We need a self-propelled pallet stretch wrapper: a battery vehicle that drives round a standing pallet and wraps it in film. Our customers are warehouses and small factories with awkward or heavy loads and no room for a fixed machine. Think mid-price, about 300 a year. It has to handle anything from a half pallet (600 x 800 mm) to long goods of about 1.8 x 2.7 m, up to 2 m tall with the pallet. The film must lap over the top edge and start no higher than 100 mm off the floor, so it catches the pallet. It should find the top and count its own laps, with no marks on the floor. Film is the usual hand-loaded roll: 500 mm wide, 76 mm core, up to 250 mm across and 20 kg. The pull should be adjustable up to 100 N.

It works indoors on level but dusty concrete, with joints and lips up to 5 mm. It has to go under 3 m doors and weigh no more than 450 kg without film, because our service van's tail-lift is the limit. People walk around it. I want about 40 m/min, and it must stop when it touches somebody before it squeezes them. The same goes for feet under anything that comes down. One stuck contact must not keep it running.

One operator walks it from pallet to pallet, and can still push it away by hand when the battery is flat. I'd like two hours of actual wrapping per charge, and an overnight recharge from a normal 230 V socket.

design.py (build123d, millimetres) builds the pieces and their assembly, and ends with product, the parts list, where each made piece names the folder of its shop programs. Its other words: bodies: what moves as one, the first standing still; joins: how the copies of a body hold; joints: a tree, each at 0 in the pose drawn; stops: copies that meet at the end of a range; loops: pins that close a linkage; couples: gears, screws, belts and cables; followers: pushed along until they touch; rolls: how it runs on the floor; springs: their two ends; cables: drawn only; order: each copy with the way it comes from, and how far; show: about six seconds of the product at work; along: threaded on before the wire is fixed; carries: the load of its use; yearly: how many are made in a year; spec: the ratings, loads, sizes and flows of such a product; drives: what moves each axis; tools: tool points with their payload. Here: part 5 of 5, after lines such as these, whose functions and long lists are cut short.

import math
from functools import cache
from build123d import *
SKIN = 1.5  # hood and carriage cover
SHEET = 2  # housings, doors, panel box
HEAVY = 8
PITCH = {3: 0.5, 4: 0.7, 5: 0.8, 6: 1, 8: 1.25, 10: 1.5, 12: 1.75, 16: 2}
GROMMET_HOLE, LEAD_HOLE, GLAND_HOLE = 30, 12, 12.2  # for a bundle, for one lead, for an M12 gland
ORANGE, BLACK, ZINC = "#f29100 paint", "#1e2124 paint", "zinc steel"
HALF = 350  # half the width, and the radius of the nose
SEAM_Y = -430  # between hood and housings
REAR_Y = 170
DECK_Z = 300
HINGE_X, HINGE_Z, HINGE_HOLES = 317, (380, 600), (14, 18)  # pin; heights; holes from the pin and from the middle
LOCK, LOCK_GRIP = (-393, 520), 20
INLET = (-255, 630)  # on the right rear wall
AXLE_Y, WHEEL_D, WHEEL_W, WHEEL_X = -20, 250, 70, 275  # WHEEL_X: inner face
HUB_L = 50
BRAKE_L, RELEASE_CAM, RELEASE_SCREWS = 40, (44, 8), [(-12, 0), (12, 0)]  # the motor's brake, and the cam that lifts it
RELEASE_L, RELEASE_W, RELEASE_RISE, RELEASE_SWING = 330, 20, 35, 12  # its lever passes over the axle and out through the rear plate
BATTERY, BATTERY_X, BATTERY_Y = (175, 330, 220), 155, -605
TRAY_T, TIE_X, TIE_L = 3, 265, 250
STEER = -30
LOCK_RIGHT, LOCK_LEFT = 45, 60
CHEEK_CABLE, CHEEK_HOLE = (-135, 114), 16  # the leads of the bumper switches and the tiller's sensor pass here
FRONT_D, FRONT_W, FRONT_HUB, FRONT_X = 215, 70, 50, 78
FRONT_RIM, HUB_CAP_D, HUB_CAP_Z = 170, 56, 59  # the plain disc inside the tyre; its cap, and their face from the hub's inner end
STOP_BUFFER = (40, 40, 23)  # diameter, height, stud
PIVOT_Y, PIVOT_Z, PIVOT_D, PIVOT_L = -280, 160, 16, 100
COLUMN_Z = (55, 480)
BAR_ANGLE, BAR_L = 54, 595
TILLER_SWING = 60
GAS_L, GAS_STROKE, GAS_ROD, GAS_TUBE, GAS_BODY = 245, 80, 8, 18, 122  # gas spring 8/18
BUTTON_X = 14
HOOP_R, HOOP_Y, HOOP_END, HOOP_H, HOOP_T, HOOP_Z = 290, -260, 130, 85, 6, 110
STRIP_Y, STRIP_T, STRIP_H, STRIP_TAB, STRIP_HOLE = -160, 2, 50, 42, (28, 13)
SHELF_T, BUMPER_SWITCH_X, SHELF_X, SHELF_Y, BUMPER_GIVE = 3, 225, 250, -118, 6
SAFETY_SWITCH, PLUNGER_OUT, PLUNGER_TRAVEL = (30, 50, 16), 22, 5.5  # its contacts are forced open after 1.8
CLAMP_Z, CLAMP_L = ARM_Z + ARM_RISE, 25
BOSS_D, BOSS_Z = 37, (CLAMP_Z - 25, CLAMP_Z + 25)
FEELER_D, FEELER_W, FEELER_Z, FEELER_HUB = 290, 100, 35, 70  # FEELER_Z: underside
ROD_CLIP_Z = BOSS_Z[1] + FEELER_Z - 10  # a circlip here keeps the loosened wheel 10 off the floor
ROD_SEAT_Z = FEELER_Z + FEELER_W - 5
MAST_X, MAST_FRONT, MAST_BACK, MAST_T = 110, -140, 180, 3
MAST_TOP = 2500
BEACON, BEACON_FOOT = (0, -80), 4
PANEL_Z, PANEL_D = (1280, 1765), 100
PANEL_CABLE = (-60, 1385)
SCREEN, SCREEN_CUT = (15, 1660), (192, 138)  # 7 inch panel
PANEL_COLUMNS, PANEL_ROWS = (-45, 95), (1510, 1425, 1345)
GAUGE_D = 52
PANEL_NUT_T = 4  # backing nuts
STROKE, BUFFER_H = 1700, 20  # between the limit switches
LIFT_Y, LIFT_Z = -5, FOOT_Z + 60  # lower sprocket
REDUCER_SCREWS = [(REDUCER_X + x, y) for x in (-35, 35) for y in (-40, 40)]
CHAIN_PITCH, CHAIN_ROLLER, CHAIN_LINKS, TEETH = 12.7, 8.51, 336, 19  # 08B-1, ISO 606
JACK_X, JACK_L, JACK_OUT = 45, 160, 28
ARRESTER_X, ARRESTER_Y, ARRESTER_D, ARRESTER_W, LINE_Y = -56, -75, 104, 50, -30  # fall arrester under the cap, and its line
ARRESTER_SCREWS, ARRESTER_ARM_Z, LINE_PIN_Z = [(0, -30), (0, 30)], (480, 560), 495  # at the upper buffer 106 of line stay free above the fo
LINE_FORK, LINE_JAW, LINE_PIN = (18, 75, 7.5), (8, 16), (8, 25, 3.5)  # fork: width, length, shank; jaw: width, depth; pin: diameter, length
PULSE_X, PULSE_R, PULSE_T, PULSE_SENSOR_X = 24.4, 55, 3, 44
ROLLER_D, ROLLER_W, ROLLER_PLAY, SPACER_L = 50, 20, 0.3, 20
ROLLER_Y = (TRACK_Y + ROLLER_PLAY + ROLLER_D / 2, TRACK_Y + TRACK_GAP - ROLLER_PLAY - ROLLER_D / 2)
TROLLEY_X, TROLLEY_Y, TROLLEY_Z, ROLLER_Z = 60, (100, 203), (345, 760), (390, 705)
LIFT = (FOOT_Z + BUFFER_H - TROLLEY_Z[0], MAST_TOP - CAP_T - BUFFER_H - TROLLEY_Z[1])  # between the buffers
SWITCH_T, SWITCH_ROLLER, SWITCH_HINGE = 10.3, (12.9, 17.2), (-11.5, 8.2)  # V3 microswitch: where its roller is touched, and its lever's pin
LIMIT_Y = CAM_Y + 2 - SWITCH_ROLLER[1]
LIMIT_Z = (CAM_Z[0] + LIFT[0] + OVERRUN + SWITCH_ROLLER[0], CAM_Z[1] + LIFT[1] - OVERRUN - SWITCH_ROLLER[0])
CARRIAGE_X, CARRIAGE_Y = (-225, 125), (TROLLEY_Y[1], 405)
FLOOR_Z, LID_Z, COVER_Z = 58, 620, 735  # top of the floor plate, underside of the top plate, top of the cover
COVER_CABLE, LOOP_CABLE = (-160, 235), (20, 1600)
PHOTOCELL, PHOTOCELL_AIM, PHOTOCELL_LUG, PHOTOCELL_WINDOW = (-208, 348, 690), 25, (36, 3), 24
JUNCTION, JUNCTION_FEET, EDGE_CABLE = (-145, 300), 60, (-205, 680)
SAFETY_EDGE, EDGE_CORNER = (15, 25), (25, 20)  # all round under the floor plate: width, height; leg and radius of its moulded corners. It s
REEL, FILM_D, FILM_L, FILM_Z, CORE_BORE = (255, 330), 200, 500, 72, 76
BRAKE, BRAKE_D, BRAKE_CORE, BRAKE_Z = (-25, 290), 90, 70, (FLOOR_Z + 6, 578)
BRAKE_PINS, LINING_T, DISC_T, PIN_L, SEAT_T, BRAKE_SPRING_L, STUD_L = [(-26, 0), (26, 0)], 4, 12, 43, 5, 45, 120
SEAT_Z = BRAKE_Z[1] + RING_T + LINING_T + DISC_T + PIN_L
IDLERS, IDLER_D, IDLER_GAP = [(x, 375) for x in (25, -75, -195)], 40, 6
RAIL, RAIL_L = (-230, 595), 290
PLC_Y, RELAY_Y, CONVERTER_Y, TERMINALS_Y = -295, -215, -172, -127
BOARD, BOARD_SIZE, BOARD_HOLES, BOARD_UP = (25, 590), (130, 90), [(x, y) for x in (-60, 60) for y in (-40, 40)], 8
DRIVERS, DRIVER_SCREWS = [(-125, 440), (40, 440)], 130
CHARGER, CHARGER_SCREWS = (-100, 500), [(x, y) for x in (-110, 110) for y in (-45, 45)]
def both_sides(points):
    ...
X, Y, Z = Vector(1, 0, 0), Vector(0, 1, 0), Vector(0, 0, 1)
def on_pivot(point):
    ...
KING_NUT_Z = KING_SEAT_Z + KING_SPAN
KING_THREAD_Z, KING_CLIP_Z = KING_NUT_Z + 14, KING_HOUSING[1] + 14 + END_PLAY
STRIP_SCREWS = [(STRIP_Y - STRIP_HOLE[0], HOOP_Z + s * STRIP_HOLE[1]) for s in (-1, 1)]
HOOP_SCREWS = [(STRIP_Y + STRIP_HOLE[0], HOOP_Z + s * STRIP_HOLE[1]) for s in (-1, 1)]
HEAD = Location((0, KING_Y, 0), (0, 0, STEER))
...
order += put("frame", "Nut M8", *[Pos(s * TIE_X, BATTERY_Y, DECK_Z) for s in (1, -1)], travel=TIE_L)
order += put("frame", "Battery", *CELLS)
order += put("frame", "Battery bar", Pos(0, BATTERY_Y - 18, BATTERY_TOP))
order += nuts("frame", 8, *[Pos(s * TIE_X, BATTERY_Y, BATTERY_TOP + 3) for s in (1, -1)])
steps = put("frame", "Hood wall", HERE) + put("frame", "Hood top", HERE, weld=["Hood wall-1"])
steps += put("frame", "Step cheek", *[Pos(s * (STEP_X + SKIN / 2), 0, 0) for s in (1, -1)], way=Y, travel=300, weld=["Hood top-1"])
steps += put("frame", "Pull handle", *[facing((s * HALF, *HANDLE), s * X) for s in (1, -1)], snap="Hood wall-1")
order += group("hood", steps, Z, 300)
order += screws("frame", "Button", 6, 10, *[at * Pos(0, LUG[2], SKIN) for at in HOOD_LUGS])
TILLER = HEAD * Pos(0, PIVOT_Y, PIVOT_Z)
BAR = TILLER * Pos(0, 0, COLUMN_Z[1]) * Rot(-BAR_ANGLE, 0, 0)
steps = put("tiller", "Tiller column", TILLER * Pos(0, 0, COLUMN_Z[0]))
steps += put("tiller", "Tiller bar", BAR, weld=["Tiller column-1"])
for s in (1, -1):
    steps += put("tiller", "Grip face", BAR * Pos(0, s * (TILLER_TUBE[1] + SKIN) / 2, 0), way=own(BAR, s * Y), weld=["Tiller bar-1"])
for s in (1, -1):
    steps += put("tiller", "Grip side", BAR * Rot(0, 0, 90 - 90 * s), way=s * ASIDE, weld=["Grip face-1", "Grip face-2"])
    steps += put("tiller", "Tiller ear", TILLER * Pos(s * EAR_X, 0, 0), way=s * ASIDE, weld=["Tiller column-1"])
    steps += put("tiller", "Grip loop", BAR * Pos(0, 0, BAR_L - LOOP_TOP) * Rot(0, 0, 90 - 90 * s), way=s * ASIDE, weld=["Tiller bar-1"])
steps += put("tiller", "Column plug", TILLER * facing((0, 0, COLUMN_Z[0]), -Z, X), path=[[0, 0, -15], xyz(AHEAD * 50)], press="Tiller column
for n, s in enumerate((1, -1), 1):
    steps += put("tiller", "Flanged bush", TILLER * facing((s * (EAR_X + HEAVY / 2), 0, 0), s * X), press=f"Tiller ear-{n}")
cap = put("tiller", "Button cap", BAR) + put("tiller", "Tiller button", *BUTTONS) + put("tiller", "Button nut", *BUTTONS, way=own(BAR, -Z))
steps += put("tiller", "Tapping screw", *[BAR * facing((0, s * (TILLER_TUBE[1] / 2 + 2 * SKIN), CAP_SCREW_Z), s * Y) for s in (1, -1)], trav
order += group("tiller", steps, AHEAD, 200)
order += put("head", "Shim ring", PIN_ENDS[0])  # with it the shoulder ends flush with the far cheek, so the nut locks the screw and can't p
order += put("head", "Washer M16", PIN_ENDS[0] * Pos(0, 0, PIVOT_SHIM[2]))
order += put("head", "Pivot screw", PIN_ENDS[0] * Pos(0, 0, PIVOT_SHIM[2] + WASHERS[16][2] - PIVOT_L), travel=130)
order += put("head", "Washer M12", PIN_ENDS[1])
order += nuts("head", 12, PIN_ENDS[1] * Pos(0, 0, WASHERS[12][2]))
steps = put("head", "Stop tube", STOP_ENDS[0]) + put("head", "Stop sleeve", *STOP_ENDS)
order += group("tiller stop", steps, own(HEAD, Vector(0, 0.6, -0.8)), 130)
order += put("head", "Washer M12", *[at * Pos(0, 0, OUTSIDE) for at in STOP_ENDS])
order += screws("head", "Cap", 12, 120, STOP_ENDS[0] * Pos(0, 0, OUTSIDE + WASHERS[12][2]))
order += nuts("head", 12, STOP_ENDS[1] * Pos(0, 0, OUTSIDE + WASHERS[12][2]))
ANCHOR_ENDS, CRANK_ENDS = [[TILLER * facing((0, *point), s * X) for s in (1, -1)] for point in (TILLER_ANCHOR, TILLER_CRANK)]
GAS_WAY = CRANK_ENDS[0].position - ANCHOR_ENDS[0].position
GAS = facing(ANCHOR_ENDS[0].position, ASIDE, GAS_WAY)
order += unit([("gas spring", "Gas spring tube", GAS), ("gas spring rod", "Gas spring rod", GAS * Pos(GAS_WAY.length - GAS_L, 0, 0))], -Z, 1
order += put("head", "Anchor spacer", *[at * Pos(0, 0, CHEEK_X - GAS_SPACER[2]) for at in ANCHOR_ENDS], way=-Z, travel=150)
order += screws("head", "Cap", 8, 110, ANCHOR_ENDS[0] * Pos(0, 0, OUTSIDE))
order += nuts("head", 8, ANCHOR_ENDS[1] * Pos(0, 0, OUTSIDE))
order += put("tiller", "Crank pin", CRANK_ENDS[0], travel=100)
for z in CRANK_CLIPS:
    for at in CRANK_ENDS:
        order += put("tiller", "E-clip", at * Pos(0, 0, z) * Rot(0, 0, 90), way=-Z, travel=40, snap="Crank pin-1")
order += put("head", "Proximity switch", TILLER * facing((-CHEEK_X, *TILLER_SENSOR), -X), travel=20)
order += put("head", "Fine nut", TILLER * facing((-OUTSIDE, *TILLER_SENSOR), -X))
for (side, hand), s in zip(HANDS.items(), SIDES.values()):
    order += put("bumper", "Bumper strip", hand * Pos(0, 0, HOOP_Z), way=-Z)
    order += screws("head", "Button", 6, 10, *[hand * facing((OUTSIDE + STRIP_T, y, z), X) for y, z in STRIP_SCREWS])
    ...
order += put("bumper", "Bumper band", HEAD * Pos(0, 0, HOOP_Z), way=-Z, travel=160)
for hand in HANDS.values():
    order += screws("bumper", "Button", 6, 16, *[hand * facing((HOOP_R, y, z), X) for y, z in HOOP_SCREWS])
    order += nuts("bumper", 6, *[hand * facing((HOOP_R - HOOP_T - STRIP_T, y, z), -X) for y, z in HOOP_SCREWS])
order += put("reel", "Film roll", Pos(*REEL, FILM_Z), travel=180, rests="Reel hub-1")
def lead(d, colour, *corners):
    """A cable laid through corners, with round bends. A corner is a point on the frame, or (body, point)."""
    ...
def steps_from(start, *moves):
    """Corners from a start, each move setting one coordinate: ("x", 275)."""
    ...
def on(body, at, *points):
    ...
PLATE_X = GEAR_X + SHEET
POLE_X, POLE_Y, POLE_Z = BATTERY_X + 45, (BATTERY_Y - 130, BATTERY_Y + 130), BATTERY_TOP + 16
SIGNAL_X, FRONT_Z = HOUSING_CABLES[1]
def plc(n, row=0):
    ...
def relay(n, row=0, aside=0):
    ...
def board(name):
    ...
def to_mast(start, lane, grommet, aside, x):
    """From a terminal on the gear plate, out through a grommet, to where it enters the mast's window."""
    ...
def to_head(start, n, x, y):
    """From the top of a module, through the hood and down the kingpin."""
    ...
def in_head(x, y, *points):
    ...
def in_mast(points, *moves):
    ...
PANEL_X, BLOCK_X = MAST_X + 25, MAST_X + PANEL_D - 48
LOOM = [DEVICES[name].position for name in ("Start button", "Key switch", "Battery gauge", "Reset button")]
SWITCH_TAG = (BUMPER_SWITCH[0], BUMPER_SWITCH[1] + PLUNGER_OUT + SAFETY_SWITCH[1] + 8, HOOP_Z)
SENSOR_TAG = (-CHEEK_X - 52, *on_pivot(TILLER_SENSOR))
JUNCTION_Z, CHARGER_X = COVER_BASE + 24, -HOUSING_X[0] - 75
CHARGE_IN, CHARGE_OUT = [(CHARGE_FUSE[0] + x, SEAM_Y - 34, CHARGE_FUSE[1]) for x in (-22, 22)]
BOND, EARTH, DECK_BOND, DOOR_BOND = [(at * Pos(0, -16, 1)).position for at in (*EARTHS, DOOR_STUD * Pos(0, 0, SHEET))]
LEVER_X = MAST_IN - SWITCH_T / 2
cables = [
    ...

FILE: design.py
    # from the second fuse to the board, on to the supply of the relay's outputs, and back to the board with a core for each brake
    *[lead(5, "grey", *steps_from(start, ("z", z), *moves, ("y", board(name)[1]), ("z", board(name)[2]), ("x", board(name)[0]))) for name, start, z, moves in (
        ("supply", (PLATE_X + 24, TERMINALS_Y + 15, RAIL[1] + 30), 655, [("x", 210)]), ("relay supply", relay(3, 1, 14), 682, []), ("brake feeds", relay(2, 1), 672, []))],
    lead(6, "grey", *steps_from(plc(10, 1), ("z", 664), ("x", 235), ("y", board("inputs")[1]), ("z", board("inputs")[2]), ("x", board("inputs")[0]))),
    *[lead(4, "grey", *steps_from(plc(11 + n), ("z", 520 + 8 * n), ("y", y + 30), ("z", z + 40))) for n, (y, z) in enumerate(DRIVERS)],
    # mast: panel, beacon, switches, sensors
    lead(6, "grey", *in_mast(to_mast(plc(0), 232, 1, (4, 4), 34), ("y", -124), ("z", PANEL_CABLE[1] + 4), ("y", PANEL_CABLE[0] - 4), ("x", PANEL_X), ("z", SCREEN[1]), ("y", SCREEN[0]), ("x", MAST_X + PANEL_D - 30))),
    lead(6, "grey", *in_mast(to_mast(plc(1), 239, 1, (-4, 4), 26), ("y", -124), ("z", PANEL_CABLE[1] + 4), ("y", PANEL_CABLE[0] + 4), ("x", PANEL_X), ("y", LOOM[0].Y - 6), ("z", LOOM[0].Z + 4), ("x", BLOCK_X))),
    *[lead(5, "grey", (xa, a.Y + 2, a.Z + 8), (PANEL_X + 8, a.Y + 2, a.Z + 8), (PANEL_X + 8, b.Y + 2, b.Z - 8), (xb, b.Y + 2, b.Z - 8))
      for a, b, xa, xb in zip(LOOM, LOOM[1:], (BLOCK_X, BLOCK_X, BLOCK_X + 13), (BLOCK_X, BLOCK_X + 13, BLOCK_X))],
    *[lead(4, colour, *in_mast(to_mast(start, lane, 1, (aside, -4), x), ("y", -112), ("z", PANEL_CABLE[1] - 4), ("y", PANEL_CABLE[0] - aside), ("x", PANEL_X), ("z", PANEL_ROWS[2] - 2 * aside), *moves, ("x", BLOCK_X)))
      for colour, start, lane, aside, x, moves in (("yellow", relay(3), 275, 4, 34, [("y", PANEL_COLUMNS[1])]), ("grey", board("horn"), 281, -4, 26, []))],
    lead(4, "grey", *in_mast(to_mast(board("beacon"), 292, 0, (4, 4), BEACON[0]), ("y", -120), ("z", MAST_TOP - 50), ("y", BEACON[1]), ("z", MAST_TOP))),
    lead(4, "grey", *in_mast(to_mast(plc(2), 310, 2, (-4, -4), 48), ("y", -112), ("z", LIFT_Z), ("x", 98), ("y", PULSE_SENSOR[0]), ("x", PULSE_X + 57))),
    lead(4, "grey", *in_mast(to_mast(plc(3), 265, 2, (4, -4), 56), ("y", -85), ("z", 420), ("x", LEVER_X), ("y", LIMIT_Y - 1.5), ("z", LIMIT_Z[0] - 21.9))),
    lead(4, "grey", *in_mast(to_mast(plc(4), 259, 2, (4, 4), 56), ("y", -125), ("z", LIMIT_Z[1] + 55), ("x", LEVER_X), ("y", LIMIT_Y - 1.5), ("z", LIMIT_Z[1] + 21.9))),
    # the fall arrester's line, swaged into its fork
    lead(4, "grey", (ARRESTER * Pos(0, LINE_Y - ARRESTER_Y, -ARRESTER_D)).position, *on("line fork", FORK, (0, LINE_FORK[1], 0))) | {"finish": ZINC},
    # carriage: between its two glands the lead is a coiled cord, drawn straight
    lead(5, "black", *in_mast(to_mast(relay(4, 0, -12), 304, 2, (-4, 4), 48), ("y", -132), ("z", LOOP_CABLE[1] - 80), ("x", -100), ("y", LOOP_CABLE[0])),
         *steps_from((-76, LOOP_CABLE[0], LOOP_CABLE[1] - 40), ("z", LOOP_CABLE[1]), ("x", -160)),
         *on("carriage", HERE, (COVER_CABLE[0], 120, COVER_Z + 70), (*COVER_CABLE, COVER_Z + 70), (*COVER_CABLE, 695), (JUNCTION[0], JUNCTION[1], 695), (*JUNCTION, JUNCTION_Z))),
    lead(4, "black", *on("carriage", EYE, (0, 0, -45), (0, 0, -85)), *on("carriage", HERE, *steps_from((JUNCTION[0] + 15, JUNCTION[1], PHOTOCELL[2]), ("z", JUNCTION_Z)))),
    lead(3, "black", *on("carriage", HERE, *steps_from((CARRIAGE_X[0] + SAFETY_EDGE[0] / 2, CARRIAGE_Y[0], FLOOR_Z - HEAVY - SAFETY_EDGE[1] / 2), ("y", CARRIAGE_Y[0] - 12), ("z", LID_Z)),
                         *steps_from((EDGE_CABLE[0], CARRIAGE_Y[0] - 15, EDGE_CABLE[1]), ("y", JUNCTION[1]), ("x", JUNCTION[0] - 15), ("z", JUNCTION_Z)))),
    # steering head: tiller buttons, tiller sensor, bumper switches. The buttons' lead goes round the pivot's front, so that lowering the tiller slackens it
    lead(4.5, "grey", *to_head(relay(1, 1), 3, 1, -4), *in_head(1, -4, (21, -45, 170), (21, -170, 192), (21, *on_pivot((28, 28))), (21, *on_pivot((24, -22)))),
         *on("tiller", TILLER, (18, -16, -22), (10, -16, 15), (0, 0, 32), (0, 0, COLUMN_Z[1])), *on("tiller", BAR, (BUTTON_X, 0, BAR_L - 70), (BUTTON_X, 0, BAR_L - 22))),
    lead(4, "grey", *on("tiller", BAR, (BUTTON_X - 5, 0, BAR_L - 22), (BUTTON_X - 5, 0, BAR_L - 50), (-BUTTON_X - 4, 0, BAR_L - 50), (-BUTTON_X - 4, 0, BAR_L - 22))),
    lead(4, "black", *to_head(plc(1, 1), 0, -1, 4), *in_head(-1, 4, (-28, -20, 165), *steps_from((-14, CHEEK_CABLE[0], CHEEK_CABLE[1] + 2.3), ("x", -115), ("z", SENSOR_TAG[2]), ("y", SENSOR_TAG[1]), ("x", SENSOR_TAG[0])))),
    *[lead(4, "black", *to_head(relay(5 - n, 1), n, x, y), *in_head(x, y, (s * 14, -40, 140), (s * 14, CHEEK_CABLE[0], CHEEK_CABLE[1] - 2.3), (s * 175, CHEEK_CABLE[0], CHEEK_CABLE[1] - 2.3),
                                                              *steps_from((s * 175, -55, HOOP_Z), ("x", s * SWITCH_TAG[0]), ("y", SWITCH_TAG[1]))))
      for n, s, x, y in ((1, 1, 4, 1), (2, -1, -4, -1))],
    # charger: mains, earth and its bonds, charging leads, and the contact that blocks travel
    lead(8, "black", *steps_from((INLET[0], REAR_Y - INLET_DEPTH, INLET[1]), ("y", CHARGER[0] + 85), ("z", CHARGER[1]), ("x", CHARGER_X))),
    lead(3, "green", *steps_from((INLET[0] + 8, REAR_Y - INLET_DEPTH, EARTH.Z), ("y", EARTH.Y), ("x", EARTH.X))),
    lead(3, "green", *steps_from(BOND, ("x", DECK_BOND.X), ("y", DECK_BOND.Y), ("z", DECK_BOND.Z))),
    lead(3, "green", *steps_from(BOND + Z * 5, ("x", -290), ("z", 400)), ("right door", (DOOR_BOND.X, 130, DOOR_BOND.Z)), ("right door", DOOR_BOND)),
    lead(5, "red", *steps_from((CHARGER_X, CHARGER[0] - 85, CHARGER[1] + 20), ("x", -SIGNAL_X), ("z", FRONT_Z), ("y", POLE_Y[1] - 55), ("x", CHARGE_IN[0]), ("z", CHARGE_IN[2]), ("y", CHARGE_IN[1]))),
    lead(5, "red", *steps_from(CHARGE_OUT, ("y", POLE_Y[1] - 22), ("z", POLE_Z - 8)), (POLE_X + 7, POLE_Y[1] - 7, POLE_Z - 8)),
    lead(5, "black", *steps_from((CHARGER_X, CHARGER[0] - 85, CHARGER[1] - 20), ("x", -245), ("y", -380), ("z", FRONT_Z), ("x", -POLE_X), ("y", POLE_Y[1] + 22)), (-240, POLE_Y[1], FRONT_Z - 20), (-240, POLE_Y[1], POLE_Z - 8), (-POLE_X - 10, POLE_Y[1], POLE_Z - 8)),
    lead(4, "grey", *steps_from(plc(3, 1), ("z", 668), ("x", SIGNAL_X - 7), ("y", SEAM_Y + 50), ("z", FRONT_Z - 4), ("y", POLE_Y[1] - 75), ("x", -SIGNAL_X - 7), ("y", -300), ("z", CHARGER[1] - 45), ("y", CHARGER[0] - 85), ("x", CHARGER_X))),
]


# ======== the product ========

MADE = {
    ("mild steel S235", BLACK): ["Deck", "Rim", "Left side plate", "Right side plate", "Deck beam", "Rear plate", "Cross plate", "Axle bracket", "Battery tray", "Fixing lug", "Battery bar", "Lap sensor lug", "Interlock bracket",
                                 "Head cheek", "Axle sleeve", "Switch shelf", "Tiller ear", "Tiller column", "Tiller bar", "Grip loop",
                                 "Inner arm", "Sloping arm", "Outer arm", "Rod boss", "Mast front", "Left mast side", "Right mast side", "Mast foot", "Track bar", "Sensor bracket", "Mast rib", "Mast cap", "Cover strip",
                                 "Trolley channel", "Trolley plate", "Chain comb", "Limit cam", "Arrester arm"],
    ("mild steel S235", ORANGE): ["Carriage back", "Carriage floor", "Carriage top", "Photocell lug"],
    ("mild steel S235", ZINC): ["Pulse wheel", "Chain keeper", "Spring seat", "Reel spacer", "Stop tube", "Anchor spacer", "Release lever", "Lap disc", "Screen bar"],
    ("structural steel S355", BLACK): ["Kingpin", "Kingpin housing", "Head plate", "Striker", "Stop lug"],
    ("steel DC01", ORANGE): ["Hood wall", "Hood top", "Step cheek", "Carriage cover"],
    ("steel DC01", BLACK): ["Left housing", "Right housing", "Inner wall", "Left door", "Right door", "Trough cover", "Panel base", "Panel box", "Button cap", "Grip face", "Grip side",
                           "Left cover band", "Right cover band", "Left cover wall", "Right cover wall"],
    ("steel DC01", "white paint"): ["Rating plate"],
    ("galvanised steel DX51D", ZINC): ["Gear plate"],
    ("steel C45", ZINC): ["Front axle", "Top axle", "Crank pin"],
    ("steel C45", "steel"): ["Brake ring"],
    ("stainless steel 304", "stainless steel"): ["Drag disc"],
    ("free-cutting steel 11SMnPb30", ZINC): ["Spring post", "Eccentric bush", "Roller spacer", "Idler shaft", "Brake axle", "Brake spacer", "Pressure disc", "Brake pin", "Reel spindle"],
    ("free-cutting steel 11SMnPb30", "blackened steel"): ["Feeler rod"],
    ("aluminium 6061-T6", "aluminium"): ["Idler tube", "Brake core", "Brake knob", "Gear spacer"],
    ("spring steel", "blackened steel"): ["Bumper strip", "Steering spring", "Brake spring"],
    ("acetal (POM)", "white plastic"): ["Guide roller", "Reel hub"],
    ("acetal (POM)", "black plastic"): ["Dust cap"],
    ("PP", "black plastic"): ["Bumper band"],
    ("rubber NBR", "black rubber"): ["Stop sleeve", "Brake sleeve"],
    ("FR4", "green plastic"): ["Interface board"],
}


def thread(male, d, z0, z1, pitch=None, at=(0, 0)):
    return {"male": male, "d": d, "pitch": pitch or PITCH[d], "from": [*at, z0], "to": [*at, z1]}


def bought(name, material, finish, grams, *threads):
    return {"bought": name, "material": material, "finish": finish, "grams": grams, **({"threads": list(threads)} if threads else {})}


def control(name, finish, grams, d=22, stem=18):
    return bought(name, "PA6", finish, grams, thread(True, d, 0, -stem, 1.5 if d == 22 else 1))


def ring_nut(d, panel):
    return bought(f"plastic backing nut M{d} x 1", "PA6", "black plastic", round(d / 10, 1), thread(False, d, -panel, -panel - PANEL_NUT_T, 1))


TRANSAXLE = "differential transaxle gear motor 24 V 400 W, 3000 rpm, 32:1, with spring brake 8 N m and a latching hand release"
HOIST = "worm gear motor size 50, 24 V 350 W, 1500 rpm, 80:1, with spring brake"
DRIVE_WHEEL, FRONT_WHEEL, FEELER_WHEEL = "drive wheel 250 x 70, bore 20 with keyway", "solid wheel 215 x 70 on a nylon disc, with two 6204-2RS", "foam-filled wheel 290 x 100 with two 6203-2RS"
TAPER, IDLER_SPROCKET = "taper roller bearing 30206, 30 x 62 x 17.25", "idler sprocket 08B-1, 19 teeth, with ball bearing, bore 20"
MICROSWITCH, CAM_LOCK, HINGE, BUFFER = "limit switch with roller lever, 28 x 16 x 10, 5 A", "cam lock 19 x 20, cam 45, keyed alike", "butt hinge 60 x 48 x 2.5, steel, for M4", "rubber buffer 30 x 20 with stud M8 x 20"
GLAND = "cable gland M12 x 1.5, cable 3.5 to 7 mm, nylon"
STOP, PLUNGER_SWITCH = "rubber buffer 40 x 40 with stud M8 x 23", "safety limit switch with plunger, 30 x 16 x 50, IP67, two positive-opening NC contacts, 24 V 2 A"
GAS_SPRING = f"gas spring with eyes {GAS_ROD}/{GAS_TUBE}, stroke {GAS_STROKE}, length {GAS_L}, 300 N, oil-damped to 50 mm/s"
BOUGHT = {
    "Transaxle": bought(TRANSAXLE, "aluminium A380", "aluminium", 7500),
    "Travel motor": bought(TRANSAXLE, "steel", BLACK, 5200),
    "Travel brake": bought(TRANSAXLE, "steel", ZINC, 1400),
    "Release cam": bought(TRANSAXLE, "steel", ZINC, 90, *[thread(False, 5, 0, RELEASE_CAM[1], at=p) for p in RELEASE_SCREWS]),
    "Half shaft": bought(TRANSAXLE, "steel", "steel", 850, thread(True, 16, HALF, WHEEL_X + HUB_L)),
    "Wheel key": bought("parallel key DIN6885 A 6 x 6 x 40", "steel C45", "steel", 11),
    "Drive wheel": bought(DRIVE_WHEEL, "aluminium A380", "aluminium", 1400),
    "Drive tyre": bought(DRIVE_WHEEL, "rubber", "#8d8f8c rubber", 1950),
    "Front wheel": bought(FRONT_WHEEL, "PA6", "#554e46 plastic", 1030),
    "Front tyre": bought(FRONT_WHEEL, "rubber", "#5a534b rubber", 1100),
    "Hub cap": bought(f"push-in hub cap {HUB_CAP_D}", "PP", "#554e46 plastic", 5),
    "Front bearings": bought(FRONT_WHEEL, "steel", "steel", 260),
    "Feeler rim": bought(FEELER_WHEEL, "PP", "#b8241c plastic", 450),
    "Feeler tyre": bought(FEELER_WHEEL, "foam", "black rubber", 1350),
    "Feeler bearings": bought(FEELER_WHEEL, "steel", "steel", 190),
    "Taper cup": bought(TAPER, "bearing steel 100Cr6", "ground steel", 76),
    "Taper cone": bought(TAPER, "bearing steel 100Cr6", "ground steel", 154),
    "Shaft seal": bought("rotary shaft seal 40 x 62 x 7, type A", "rubber NBR", "black rubber", 14),
    "Slotted nut": bought("slotted lock nut M25 x 1.5 with nylon insert", "steel", ZINC, 45, thread(False, 25, 0, 10, 1.5)),
    "Bore circlip": bought("bore circlip DIN 472 32 x 1.2", "spring steel", "blackened steel", 2.3),
    "Circlip 20": bought("shaft circlip DIN 471 20 x 1.2", "spring steel", "blackened steel", 1.3),
    "Pivot screw": bought(f"shoulder screw {PIVOT_D} x {PIVOT_L}, M12, ISO 7379", "steel", "blackened steel", 205, thread(True, 12, -3, -18)),
    "Shim ring": bought("shim ring 17 x 24 x 1, steel, DIN 988", "steel", "steel", 1.8),
    "Flanged bush": bought("flanged plain bush 16 x 18 x 12", "acetal (POM)", "grey plastic", 1.2),
    "Tube plug": bought("ribbed tube plug 50 x 30", "LDPE", "black plastic", 9),
    "Column plug": bought("ribbed tube plug 60 x 30 with a cable hole", "LDPE", "black plastic", 11),
    "Gas spring tube": bought(GAS_SPRING, "mild steel S235", "black paint", 98),
    "Gas spring rod": bought(GAS_SPRING, "steel C35", "chrome", 68),
    "Rod knob": bought("flat knob 36 with stud M8 x 12", "PA6", "black plastic", 15, thread(True, 8, 0, -12)),
    "Clamp screw": bought(f"wing screw DIN 316 M8 x {CLAMP_L}", "steel", ZINC, 25, thread(True, 8, 0, -CLAMP_L)),
    "Lift reducer": bought(HOIST, "aluminium A380", "aluminium", 3500, *[thread(False, 8, -60, -44, at=p) for p in REDUCER_SCREWS]),
    "Lift motor": bought(HOIST, "steel", BLACK, 4200),
    "Lift brake": bought(HOIST, "steel", ZINC, 1000),
    "Lift shaft": bought(HOIST, "steel", "steel", 500, thread(False, 8, PULSE_X - 0.5, PULSE_X - 16)),
    "Sprocket key": bought("parallel key DIN6885 A 8 x 7 x 25", "steel C45", "steel", 10),
    "Drive sprocket": bought("sprocket 08B-1, 19 teeth, bore 25 with keyway", "steel C45", "blackened steel", 580),
    "Top sprocket": bought(IDLER_SPROCKET, "steel C45", "blackened steel", 290),
    "Top sprocket bearing": bought(IDLER_SPROCKET, "bearing steel 100Cr6", "ground steel", 45),
    "Chain": bought(f"roller chain 08B-1, {CHAIN_LINKS} links", "steel", "blackened steel", 2950),
    "Buffer stud": bought(BUFFER, "steel", ZINC, 19, thread(True, 8, 0, -20)),
    "Buffer rubber": bought(BUFFER, "rubber NR", "black rubber", 15),
    "Stop stud": bought(STOP, "steel", ZINC, 28, thread(True, 8, 0, -STOP_BUFFER[2])),
    "Stop rubber": bought(STOP, "rubber NR", "black rubber", 54),
    "Slot lip": bought("cellular EPDM sealing strip 25 x 4 with an adhesive edge, cut to length", "foam", "black rubber", 70),
    "Fall arrester": bought("retractable load arrester 100 kg, 2.5 m of 4 mm steel line for a swaged end, locks at 0.5 m/s", "aluminium A380", "aluminium", 1400, *[thread(False, 8, 0, -16, at=p) for p in ARRESTER_SCREWS]),
    "Line fork": bought("swage fork terminal for 4 mm wire rope, jaw 8, for an 8 mm pin", "stainless steel 316", "stainless steel", 68),
    "Clevis pin": bought("clevis pin ISO2341 B 8 x 25, 2 mm cross hole, zinc-plated", "steel", ZINC, 13.3),
    "Split pin": bought("opened split pin ISO1234 2 x 16, in 8 mm pin, zinc-plated steel", "steel", ZINC, 0.4) | {"flexible": True},
    "Brake lining": bought("friction lining ring 70 x 46 x 4", "phenolic laminate", "brown plastic", 15),
    "Fixed leaf": bought(HINGE, "steel", BLACK, 42),
    "Moving leaf": bought(HINGE, "steel", BLACK, 30),
    "Lock barrel": bought(CAM_LOCK, "zinc", "chrome", 21, thread(True, 19, 0, -LOCK_GRIP, 1)),
    "Lock plug": bought(CAM_LOCK, "zinc", "chrome", 17),
    "Lock cam": bought(CAM_LOCK, "steel", ZINC, 14),
    "Lock nut": bought(CAM_LOCK, "steel", ZINC, 4, thread(False, 19, -SHEET, -SHEET - PANEL_NUT_T, 1)),
    "Pull handle": bought("snap-in recessed pull handle 120 x 36", "ABS", "black plastic", 32),
    "Battery": bought("sealed lead traction battery 12 V 110 Ah, 330 x 175 x 220", "lead", "dark grey plastic", 32000),
    "Charger": bought("battery charger 230 V to 24 V 12 A, with a contact that opens while it charges", "aluminium A380", "aluminium", 2200),
    "Mains inlet": bought("IEC appliance inlet C14, 250 V 10 A, with fuse T4 A, screwed", "PA6", "black plastic", 18),
    "Earth tag": bought("crimp ring terminal M5", "copper", "tin", 1),
    "Fuse holder": bought("bolt-down fuse 60 A 32 V in its holder", "PA6", "black plastic", 60),
    "Charge fuse": bought("bolt-down fuse 20 A 32 V in its holder", "PA6", "black plastic", 60),
    "Isolator": bought("rotary battery isolator 24 V 100 A, surface mounting, 98 x 98, studs M10", "PC", "#7c1d20 plastic", 340),
    "Contactor": bought("main contactor 80 A with mirror contact, coil 24 V 7 W", "PA6", "black plastic", 380),
    "Motor driver": bought("four-quadrant DC driver 24 V, 25 A, 70 A peak", "aluminium 6063-T6", "aluminium", 450),
    "DIN rail": bought(f"DIN rail TS 35 x 7.5, {RAIL_L} long", "steel", ZINC, 100),
    "PLC": bought("PLC 24 V 6 W, 16 inputs, 10 transistor and 2 analogue outputs", "PC-ABS", "light grey plastic", 380),
    "Safety relay": bought("configurable two-channel safety relay 24 V 4 W, 16 inputs and one for an 8k2 edge, four safe outputs of 2 A each on a supply of their own", "PA6", "yellow plastic", 290),
    "Converter": bought("DC converter 18-36 V to 24 V 2.5 A", "PC", "grey plastic", 150),
    "Terminals": bought("row of eight rail terminals, two with fuses 5 A", "PA6", "grey plastic", 110),
    "Screen": bought("touch panel 7 inch, 24 V 7 W", "PC-ABS", "#b4c2cc plastic", 600),
    "Battery gauge": control("battery gauge 52 mm, 24 V 0.5 W", "chrome", 85, GAUGE_D, 35),
    "Gauge ring": ring_nut(GAUGE_D, SHEET),
    "Key switch": control("key switch head 22 mm", "chrome", 25),
    "Reset button": control("push button head 22 mm, blue", "blue plastic", 15),
    "Start button": control("push button head 22 mm, green", "green plastic", 15),
    "Horn": control("buzzer head 22 mm, 24 V 0.5 W", "black plastic", 15),
    "Emergency stop": control("latching mushroom head 40 mm for an emergency stop", "red plastic", 35),
    "Contact block": bought("holder with terminal block for 22 mm devices, 24 V 3 A", "PA6", "dark grey plastic", 40, thread(False, 22, -SHEET, -19, 1.5)),  # ring nut and clip-on contacts as one piece
    "Beacon": bought("LED flashing beacon 24 V 3 W, foot for three M4", "PC", "#ff9d1c plastic", 210),
    **{name: bought(f"self-adhesive safety edge 15 x 25, cut {EDGE_L[name]:.0f} long, {ends}", "rubber EPDM", "black rubber", round(0.27 * EDGE_L[name]))
       for name, ends in zip(EDGE_NAMES, ("with 8k2 end resistor", *["to plug in at both ends"] * 3, "with lead, 24 V 10 mA"))},
    **{f"Edge corner {angle}": bought(f"moulded plug-in corner {angle} degrees for safety edge 15 x 25, self-adhesive", "rubber EPDM", "black rubber", 11) for angle in EDGE_ANGLES},
    "Junction block": bought("terminal block, three double ways, 24 V 6 A", "PA6", "grey plastic", 25),
    "Cable gland": bought(GLAND, "PA6", "light grey plastic", 4, thread(True, 12, 0, -8, 1.5)),
    "Gland nut": bought(GLAND, "PA6", "light grey plastic", 1, thread(False, 12, 0, 5, 1.5)),
    "Tiller button": control("push button 16 mm with two separate make contacts, 24 V 2 A", "chrome", 10, 16, 25),
    "Button nut": ring_nut(16, SKIN),
    "Photocell": control("time-of-flight photocell M18, 24 V 0.7 W, range 2000 on white and 1000 on black", "black plastic", 25, 18, 45),  # set to ignore what lies beyond 900
    "Photocell nut": ring_nut(18, PHOTOCELL_LUG[1]),
    "Proximity switch": bought("inductive proximity switch M12, 24 V 0.3 W, range 4", "brass", "nickel", 25, thread(True, 12, 1, 45, 1)),
    "Switch body": bought(MICROSWITCH, "PBT", "black plastic", 6.1),
    "Switch lever": bought(MICROSWITCH, "stainless steel 304", "stainless steel", 0.8),
    "Safety switch": bought(PLUNGER_SWITCH, "zinc", BLACK, 95),
    "Safety plunger": bought(PLUNGER_SWITCH, "stainless steel 304", "stainless steel", 7),
    **{name: bought(f"rubber grommet for hole {hole} in {t} mm", "rubber EPDM", "black rubber", grams) for name, hole, t, grams in
       (("Grommet", GROMMET_HOLE, SHEET, 3), ("Mast grommet", GROMMET_HOLE, MAST_T, 3.5), ("Deck grommet", GROMMET_HOLE, HEAVY, 5), ("Cheek grommet", CHEEK_HOLE, HEAVY, 2), ("Cover grommet", LEAD_HOLE, SKIN, 0.8))},
    "Film roll": {**bought("stretch film 500 mm, 23 micron, on a 76 mm core", "LDPE", "#e9ecec plastic", 12000), "prop": True},
    **{f"{race} ring {number}": {"bought": f"BEARING {number}"} for race in ("Inner", "Outer") for number in BEARINGS},
    **{name: {"bought": size} for name, size in (("Washer M8", "ISO7089 M8"), ("Washer M12", "ISO7089 M12"), ("Washer M16", "ISO7089 M16"), ("Jack screw", f"ROD M8x{JACK_L}"), ("Nut M8", "ISO4032 M8"), ("Nut M12", "ISO4032 M12"), ("Fine nut", "ISO4035 M12x1"),
                                                 ("Clinch stud", "STUD M5x12"), ("Panel stud", "STUD M6x15"), ("E-clip", "DIN6799 7"), ("Tapping screw", "TAPPING 3.5x9.5"),
                                                 ("Tie rod", f"ROD M8x{TIE_L}"), ("Brake stud", f"ROD M12x{STUD_L}"), ("Standoff", f"STANDOFF M3x{BOARD_UP + SHEET}"))},
}

pieces = {name: {"folder": name.lower().replace(" ", "_"), "material": material, "finish": finish} for (material, finish), names in MADE.items() for name in names} | BOUGHT | fasteners
pieces["Deck"]["threads"] = [thread(False, 8, 0, HEAVY, at=p) for p in both_sides([(TIE_X, BATTERY_Y)])]
pieces["Brake axle"]["threads"] = [thread(False, 12, LID_Z - FLOOR_Z, LID_Z - FLOOR_Z - 24)]
pieces["Kingpin"]["threads"] = [thread(True, 25, KING_THREAD_Z, KING_NUT_Z + 2, 1.5)]
pieces["Top axle"]["threads"] = [thread(False, 8, 0, 0) | {"from": [0, -10, z], "to": [0, 10, z]} for z in (-JACK_X, JACK_X)]
pieces["Brake knob"]["threads"] = [thread(False, 12, -5, 43)]


def joint(name, on, at, way=Z, kind="hinge", **more):
    return {"name": name, "type": kind, "on": on, "moves": more.pop("moves", name), "at": xyz(at), "axis": xyz(own(at, way)), **more}


STEER_RANGE = [-LOCK_RIGHT - STEER, LOCK_LEFT - STEER]
STRIP_ROOT = OUTSIDE + 10
BUMPER_RANGE = [round(math.degrees(BUMPER_GIVE / (s * SHELF_X - STRIP_ROOT)), 2) for s in (-1, 1)]
ROD_RANGE = [BOSS_Z[1] - ROD_CLIP_Z, BOSS_Z[0] - ROD_SEAT_Z]
joints = [
    *[joint(f"{side} wheel", "frame", AXLE * Pos(s * (WHEEL_X + WHEEL_W / 2), 0, 0), X) for side, s in SIDES.items()],
    joint("brake release", "frame", RELEASE, range=[0, RELEASE_SWING], holds_by=["Release cam-1", "Travel brake-1"]),  # lifted, the cam latches with the brake open and the robot can be pushed, but not driven
    joint("steering", "frame", KING * Pos(0, 0, DECK_Z), moves="head", range=STEER_RANGE, holds_by="load"),  # the pallet holds the feeler against the spring; without one the head goes to its right stop
    *[joint(f"{side} front wheel", "head", FRONT_AXLE * Pos(s * (FRONT_X + FRONT_HUB / 2), 0, 0), X) for side, s in SIDES.items()],
    joint("tiller", "head", TILLER, X, range=[0, TILLER_SWING]),  # the gas spring lifts it with 18 N m against 14 of weight, and takes a second to do so
    joint("gas spring", "head", GAS),
    joint("gas spring rod", "gas spring", GAS * Pos(GAS_WAY.length, 0, 0), X, kind="slide", range=[round(GAS_L - GAS_WAY.length - pushed, 1) for pushed in (GAS_STROKE, 0)]),
    joint("bumper", "head", HEAD * Pos(STRIP_ROOT, STRIP_Y - STRIP_T / 2, HOOP_Z), range=BUMPER_RANGE, flexes="Bumper strip-1"),  # the hoop rides on both strips and gives any way, and its band can fold by 240 before it meets the head's covers; one hinge
    joint("feeler clamp", "head", CLAMP, kind="screw", pitch=PITCH[8], range=[0, 2520], comes_out=True),
    joint("feeler height", "head", ROD * Pos(0, 0, CLAMP_Z), kind="slide", moves="feeler rod", range=ROD_RANGE, after={"feeler clamp": 360}, holds_by=["Clamp screw-1", "Feeler rod-1"]),
    joint("feeler wheel", "feeler rod", WHEEL),
    joint("lift", "frame", Pos(0, sum(ROLLER_Y) / 2, sum(ROLLER_Z) / 2), kind="slide", moves="carriage", range=list(LIFT)),
    joint("line fork", "carriage", FORK, range=[-5, 5], holds_by="load"),  # it swings on its pin as far as the line lets it, whose pull keeps it upright
    joint("lift shaft", "frame", LOW, X),
    joint("top sprocket", "frame", HIGH, X),
    *[joint(f"guide roller {n}", "carriage", at * Pos(0, 0, SPACER_L + 5)) for n, at in enumerate(GUIDES, 1)],
    *[joint(f"idler {n}", "carriage", Pos(*point, IDLER_Z[0])) for n, point in enumerate(IDLERS, 1)],
    joint("brake roller", "carriage", ROLLER * Pos(0, 0, BRAKE_Z[0])),
    joint("brake knob", "carriage", ROLLER * Pos(0, 0, KNOB_Z), kind="screw", pitch=PITCH[12], range=[-1800, 2880]),  # the setting range; nine turns further out it comes off its stud
    joint("reel", "carriage", SPOOL),  # the roll's weight presses the hub's rim on the drag disc: 1.7 N m with 12 kg, which stops it in half a turn and gives 17 N of back tension
    *[joint(f"{side} door", "frame", Pos(s * HINGE_X, REAR_Y + 4, HINGE_Z[0]), s * Z, range=[0, 95], after={f"{side} lock": 90}, holds_by="hand") for side, s in SIDES.items()],
    *[joint(f"{side} lock", f"{side} door", at, range=[0, 90]) for side, at in LOCKS.items()],
    *[joint(name, body, at * Pos(*SWITCH_HINGE, SWITCH_T / 2), -Z, range=[0, 6.8]) for name, (body, at) in SWITCHES.items()],
    *[joint(name, body, at, Y, kind="slide", range=[0, PLUNGER_TRAVEL]) for name, (body, at, _) in PLUNGERS.items()],
]


def wrapping(way, height):
    """The joints' values after so many mm along the load, with the carriage at this height."""
    rolling = {"left front wheel": FRONT_D, "right front wheel": FRONT_D, "feeler wheel": -FEELER_D, "reel": FILM_D, "brake roller": -BRAKE_D, "idler 1": IDLER_D, "idler 2": IDLER_D, "idler 3": -IDLER_D}
    return {"roll": way, "lift": height} | {name: round(math.degrees(2 * way / d)) for name, d in rolling.items()}


# The robot works at 45 m/min: that is the driver's ceiling, and the PLC holds the outer wheel, which runs as fast as the nose, to it by that wheel's sensor.
# Motor and gearing give 74 m/min. Only inside a fence, where the bumper guards nobody, a service code raises the ceiling to 70.
FENCED_SPEED = 70  # m/min
WHEEL_SPEED = round(math.degrees(2 * FENCED_SPEED * 1000 / 60 / WHEEL_D))
CHAIN_SPEED = 1500 / 80 / 60 * TEETH * CHAIN_PITCH

product = {
    "name": "Self-propelled pallet stretch wrapper",
    "yearly": 300,
    "pieces": pieces,
    "bodies": bodies,
    "joins": joins,
    "joints": joints,

    "stops": [*[{"joint": "steering", "at": at, "between": ["Striker-1", f"Stop rubber-{2 * n}"]} for n, at in enumerate(STEER_RANGE, 1)],
              *[{"joint": "brake release", "at": at, "between": ["Release lever-1", "Rear plate-1"]} for at in (0, RELEASE_SWING)],
              *[{"joint": "tiller", "at": at, "between": ["Tiller ear-1", "Stop sleeve-1"]} for at in (0, TILLER_SWING)],
              *[{"joint": "lift", "at": at, "between": ["Trolley plate-1", f"Buffer rubber-{n}"]} for n, at in enumerate(LIFT, 1)],
              *[{"joint": "feeler height", "at": at, "between": [part, "Rod boss-1"]} for part, at in zip((ROD_CLIP, "Feeler bearings-1"), ROD_RANGE)]],
    "loops": [{"between": ["gas spring rod", "tiller"], "at": xyz(CRANK_ENDS[0]), "axis": xyz(ASIDE)}],
    "couples": [{"follows": "lift shaft", "drive": "lift", "ratio": 360 / TEETH / CHAIN_PITCH, "between": ["Chain comb-1", "Drive sprocket-1"], "belt": "Chain-1"},
                {"follows": "top sprocket", "drive": "lift shaft", "between": ["Top sprocket-1", "Drive sprocket-1"], "belt": "Chain-1"}],
    "followers": [*[{"joint": name, "between": [f"Switch lever-{n}", "Limit cam-1"], "toward": -1} for n, name in enumerate(SWITCHES, 1)],
                  *[{"joint": name, "between": pair, "toward": -1} for name, (_, _, pair) in PLUNGERS.items()]],
    "springs": [{"copy": "Steering spring-1", "from": ["head", xyz(STEERING_PULL[0])], "to": ["frame", xyz(STEERING_PULL[1])]},
                {"copy": "Bumper strip-2", "from": ["head", xyz(HANDS["right"] * Pos(OUTSIDE, STRIP_SCREWS[0][0], HOOP_Z))], "to": ["bumper", xyz(HANDS["right"] * Pos(HOOP_R - HOOP_T, HOOP_SCREWS[0][0], HOOP_Z))]},
                {"copy": "Brake spring-1", "from": ["carriage", [*BRAKE, SEAT_Z + SEAT_T]], "to": ["brake knob", [*BRAKE, KNOB_Z]]}],
    "rolls": {"along": [0, -1, 0], "wheels": [["left wheel", "Drive tyre-1"], ["right wheel", "Drive tyre-2"]]},
    # One motor drives both wheels through the differential, and each has half its torque: 1.27 N m x 32 x 0.85 / 2. The lift needs 690 N with a full roll.
    "drives": [*[{"joint": f"{side} wheel", "by": ["Travel motor-1", f"Half shaft-{n}"], "rated": 17, "peak": 45, "speed": WHEEL_SPEED, "brake": True} for n, side in enumerate(SIDES, 1)],
               {"joint": "lift", "by": ["Lift reducer-1", "Lift shaft-1"], "rated": 1500, "peak": 2500, "speed": round(CHAIN_SPEED), "brake": True}],
    "tools": [{"on": "Reel hub-1", "at": [*REEL, FILM_Z + FILM_L / 2], "payload_kg": 20}],
    # Rails: 24 V from two 110 Ah batteries, through the 60 A fuse and the isolator. Behind two contactors in series it feeds the two drivers (travel 21 A, lift 18 A, peak 55 A each;
    # 10 mm2 cores). Before them lie two 5 A fuses. The first feeds the converter, whose 24 V carry PLC, screen, the safety relay's logic and the sensors: 0.9 of its 2.5 A.
    # The second feeds the board by a lead of its own, and from there beacon, horn and the relay's four outputs: 2.9 A at 25.6 V. Each output has one load, a contactor of 0.3 A or a brake of 1.1 A.
    # The travel motor hangs on the first driver and the lift motor on the second; the PLC sets their speeds. The board switches the low sides of both brakes, the beacon and the horn,
    # and signals to the PLC when its supply from the battery falls under 21.6 V.
    # The safety relay takes the emergency stop, both bumper switches and the brake release's switch on two channels, the carriage's safety edge with its end resistor,
    # and the contactors' mirror contacts. Any of them drops both contactors and both brakes, so nothing is driven while the release lever is up. With the bumper or the edge
    # still pressed, holding the tiller's reverse button closes them for two seconds, in which the robot creeps back or the carriage rises.
    # Each tiller button comes in on two contacts: it drives only while both are closed, and if they go on disagreeing, the contactors and brakes drop too.
    # The PLC also takes both limit switches, the lift's pulse sensor, both wheel sensors, the tiller's sensor, the charger's contact and the panel's buttons.
    # On the board's low-battery signal it lowers the carriage, and but for the creep back it lets the tiller drive only with the lower limit switch pressed.
    # Round a load of any shape the left wheel runs 2 pi x 620 further than the right: at 49 a pulse, a lead of 79 pulses makes a lap. The right wheel gives 69 in a lap of 600 x 600,
    # more on larger loads, and 61 with the head on its stop: under 65 the load is lost and the cycle stops.
    # The charger takes 230 V from the fused inlet and gives 12 A to the batteries through the 20 A fuse; housing, door and chassis are earthed.
    # Control and mains leads have several cores each, and end in plugs or ferrules that aren't drawn
    "cables": cables,
    "order": order,
    "show": [{"move": {"steering": -STEER}, "seconds": 0.6},
             {"move": wrapping(1500, STROKE), "seconds": 2.6, "steady": True},
             {"move": wrapping(2400, 0) | {"steering": STEER_RANGE[0]}, "seconds": 2.4},
             {"move": {"steering": 0, "tiller": TILLER_SWING}, "seconds": 0.8}],
    "carries": [{"on": ["Reel hub-1"], "newtons": 200}],
    "spec": {"grams": 350000, "volts": 24, "loads": [{"on": "Idler tube-3", "newtons": 100, "way": [-1, 0, 0]}]},
}
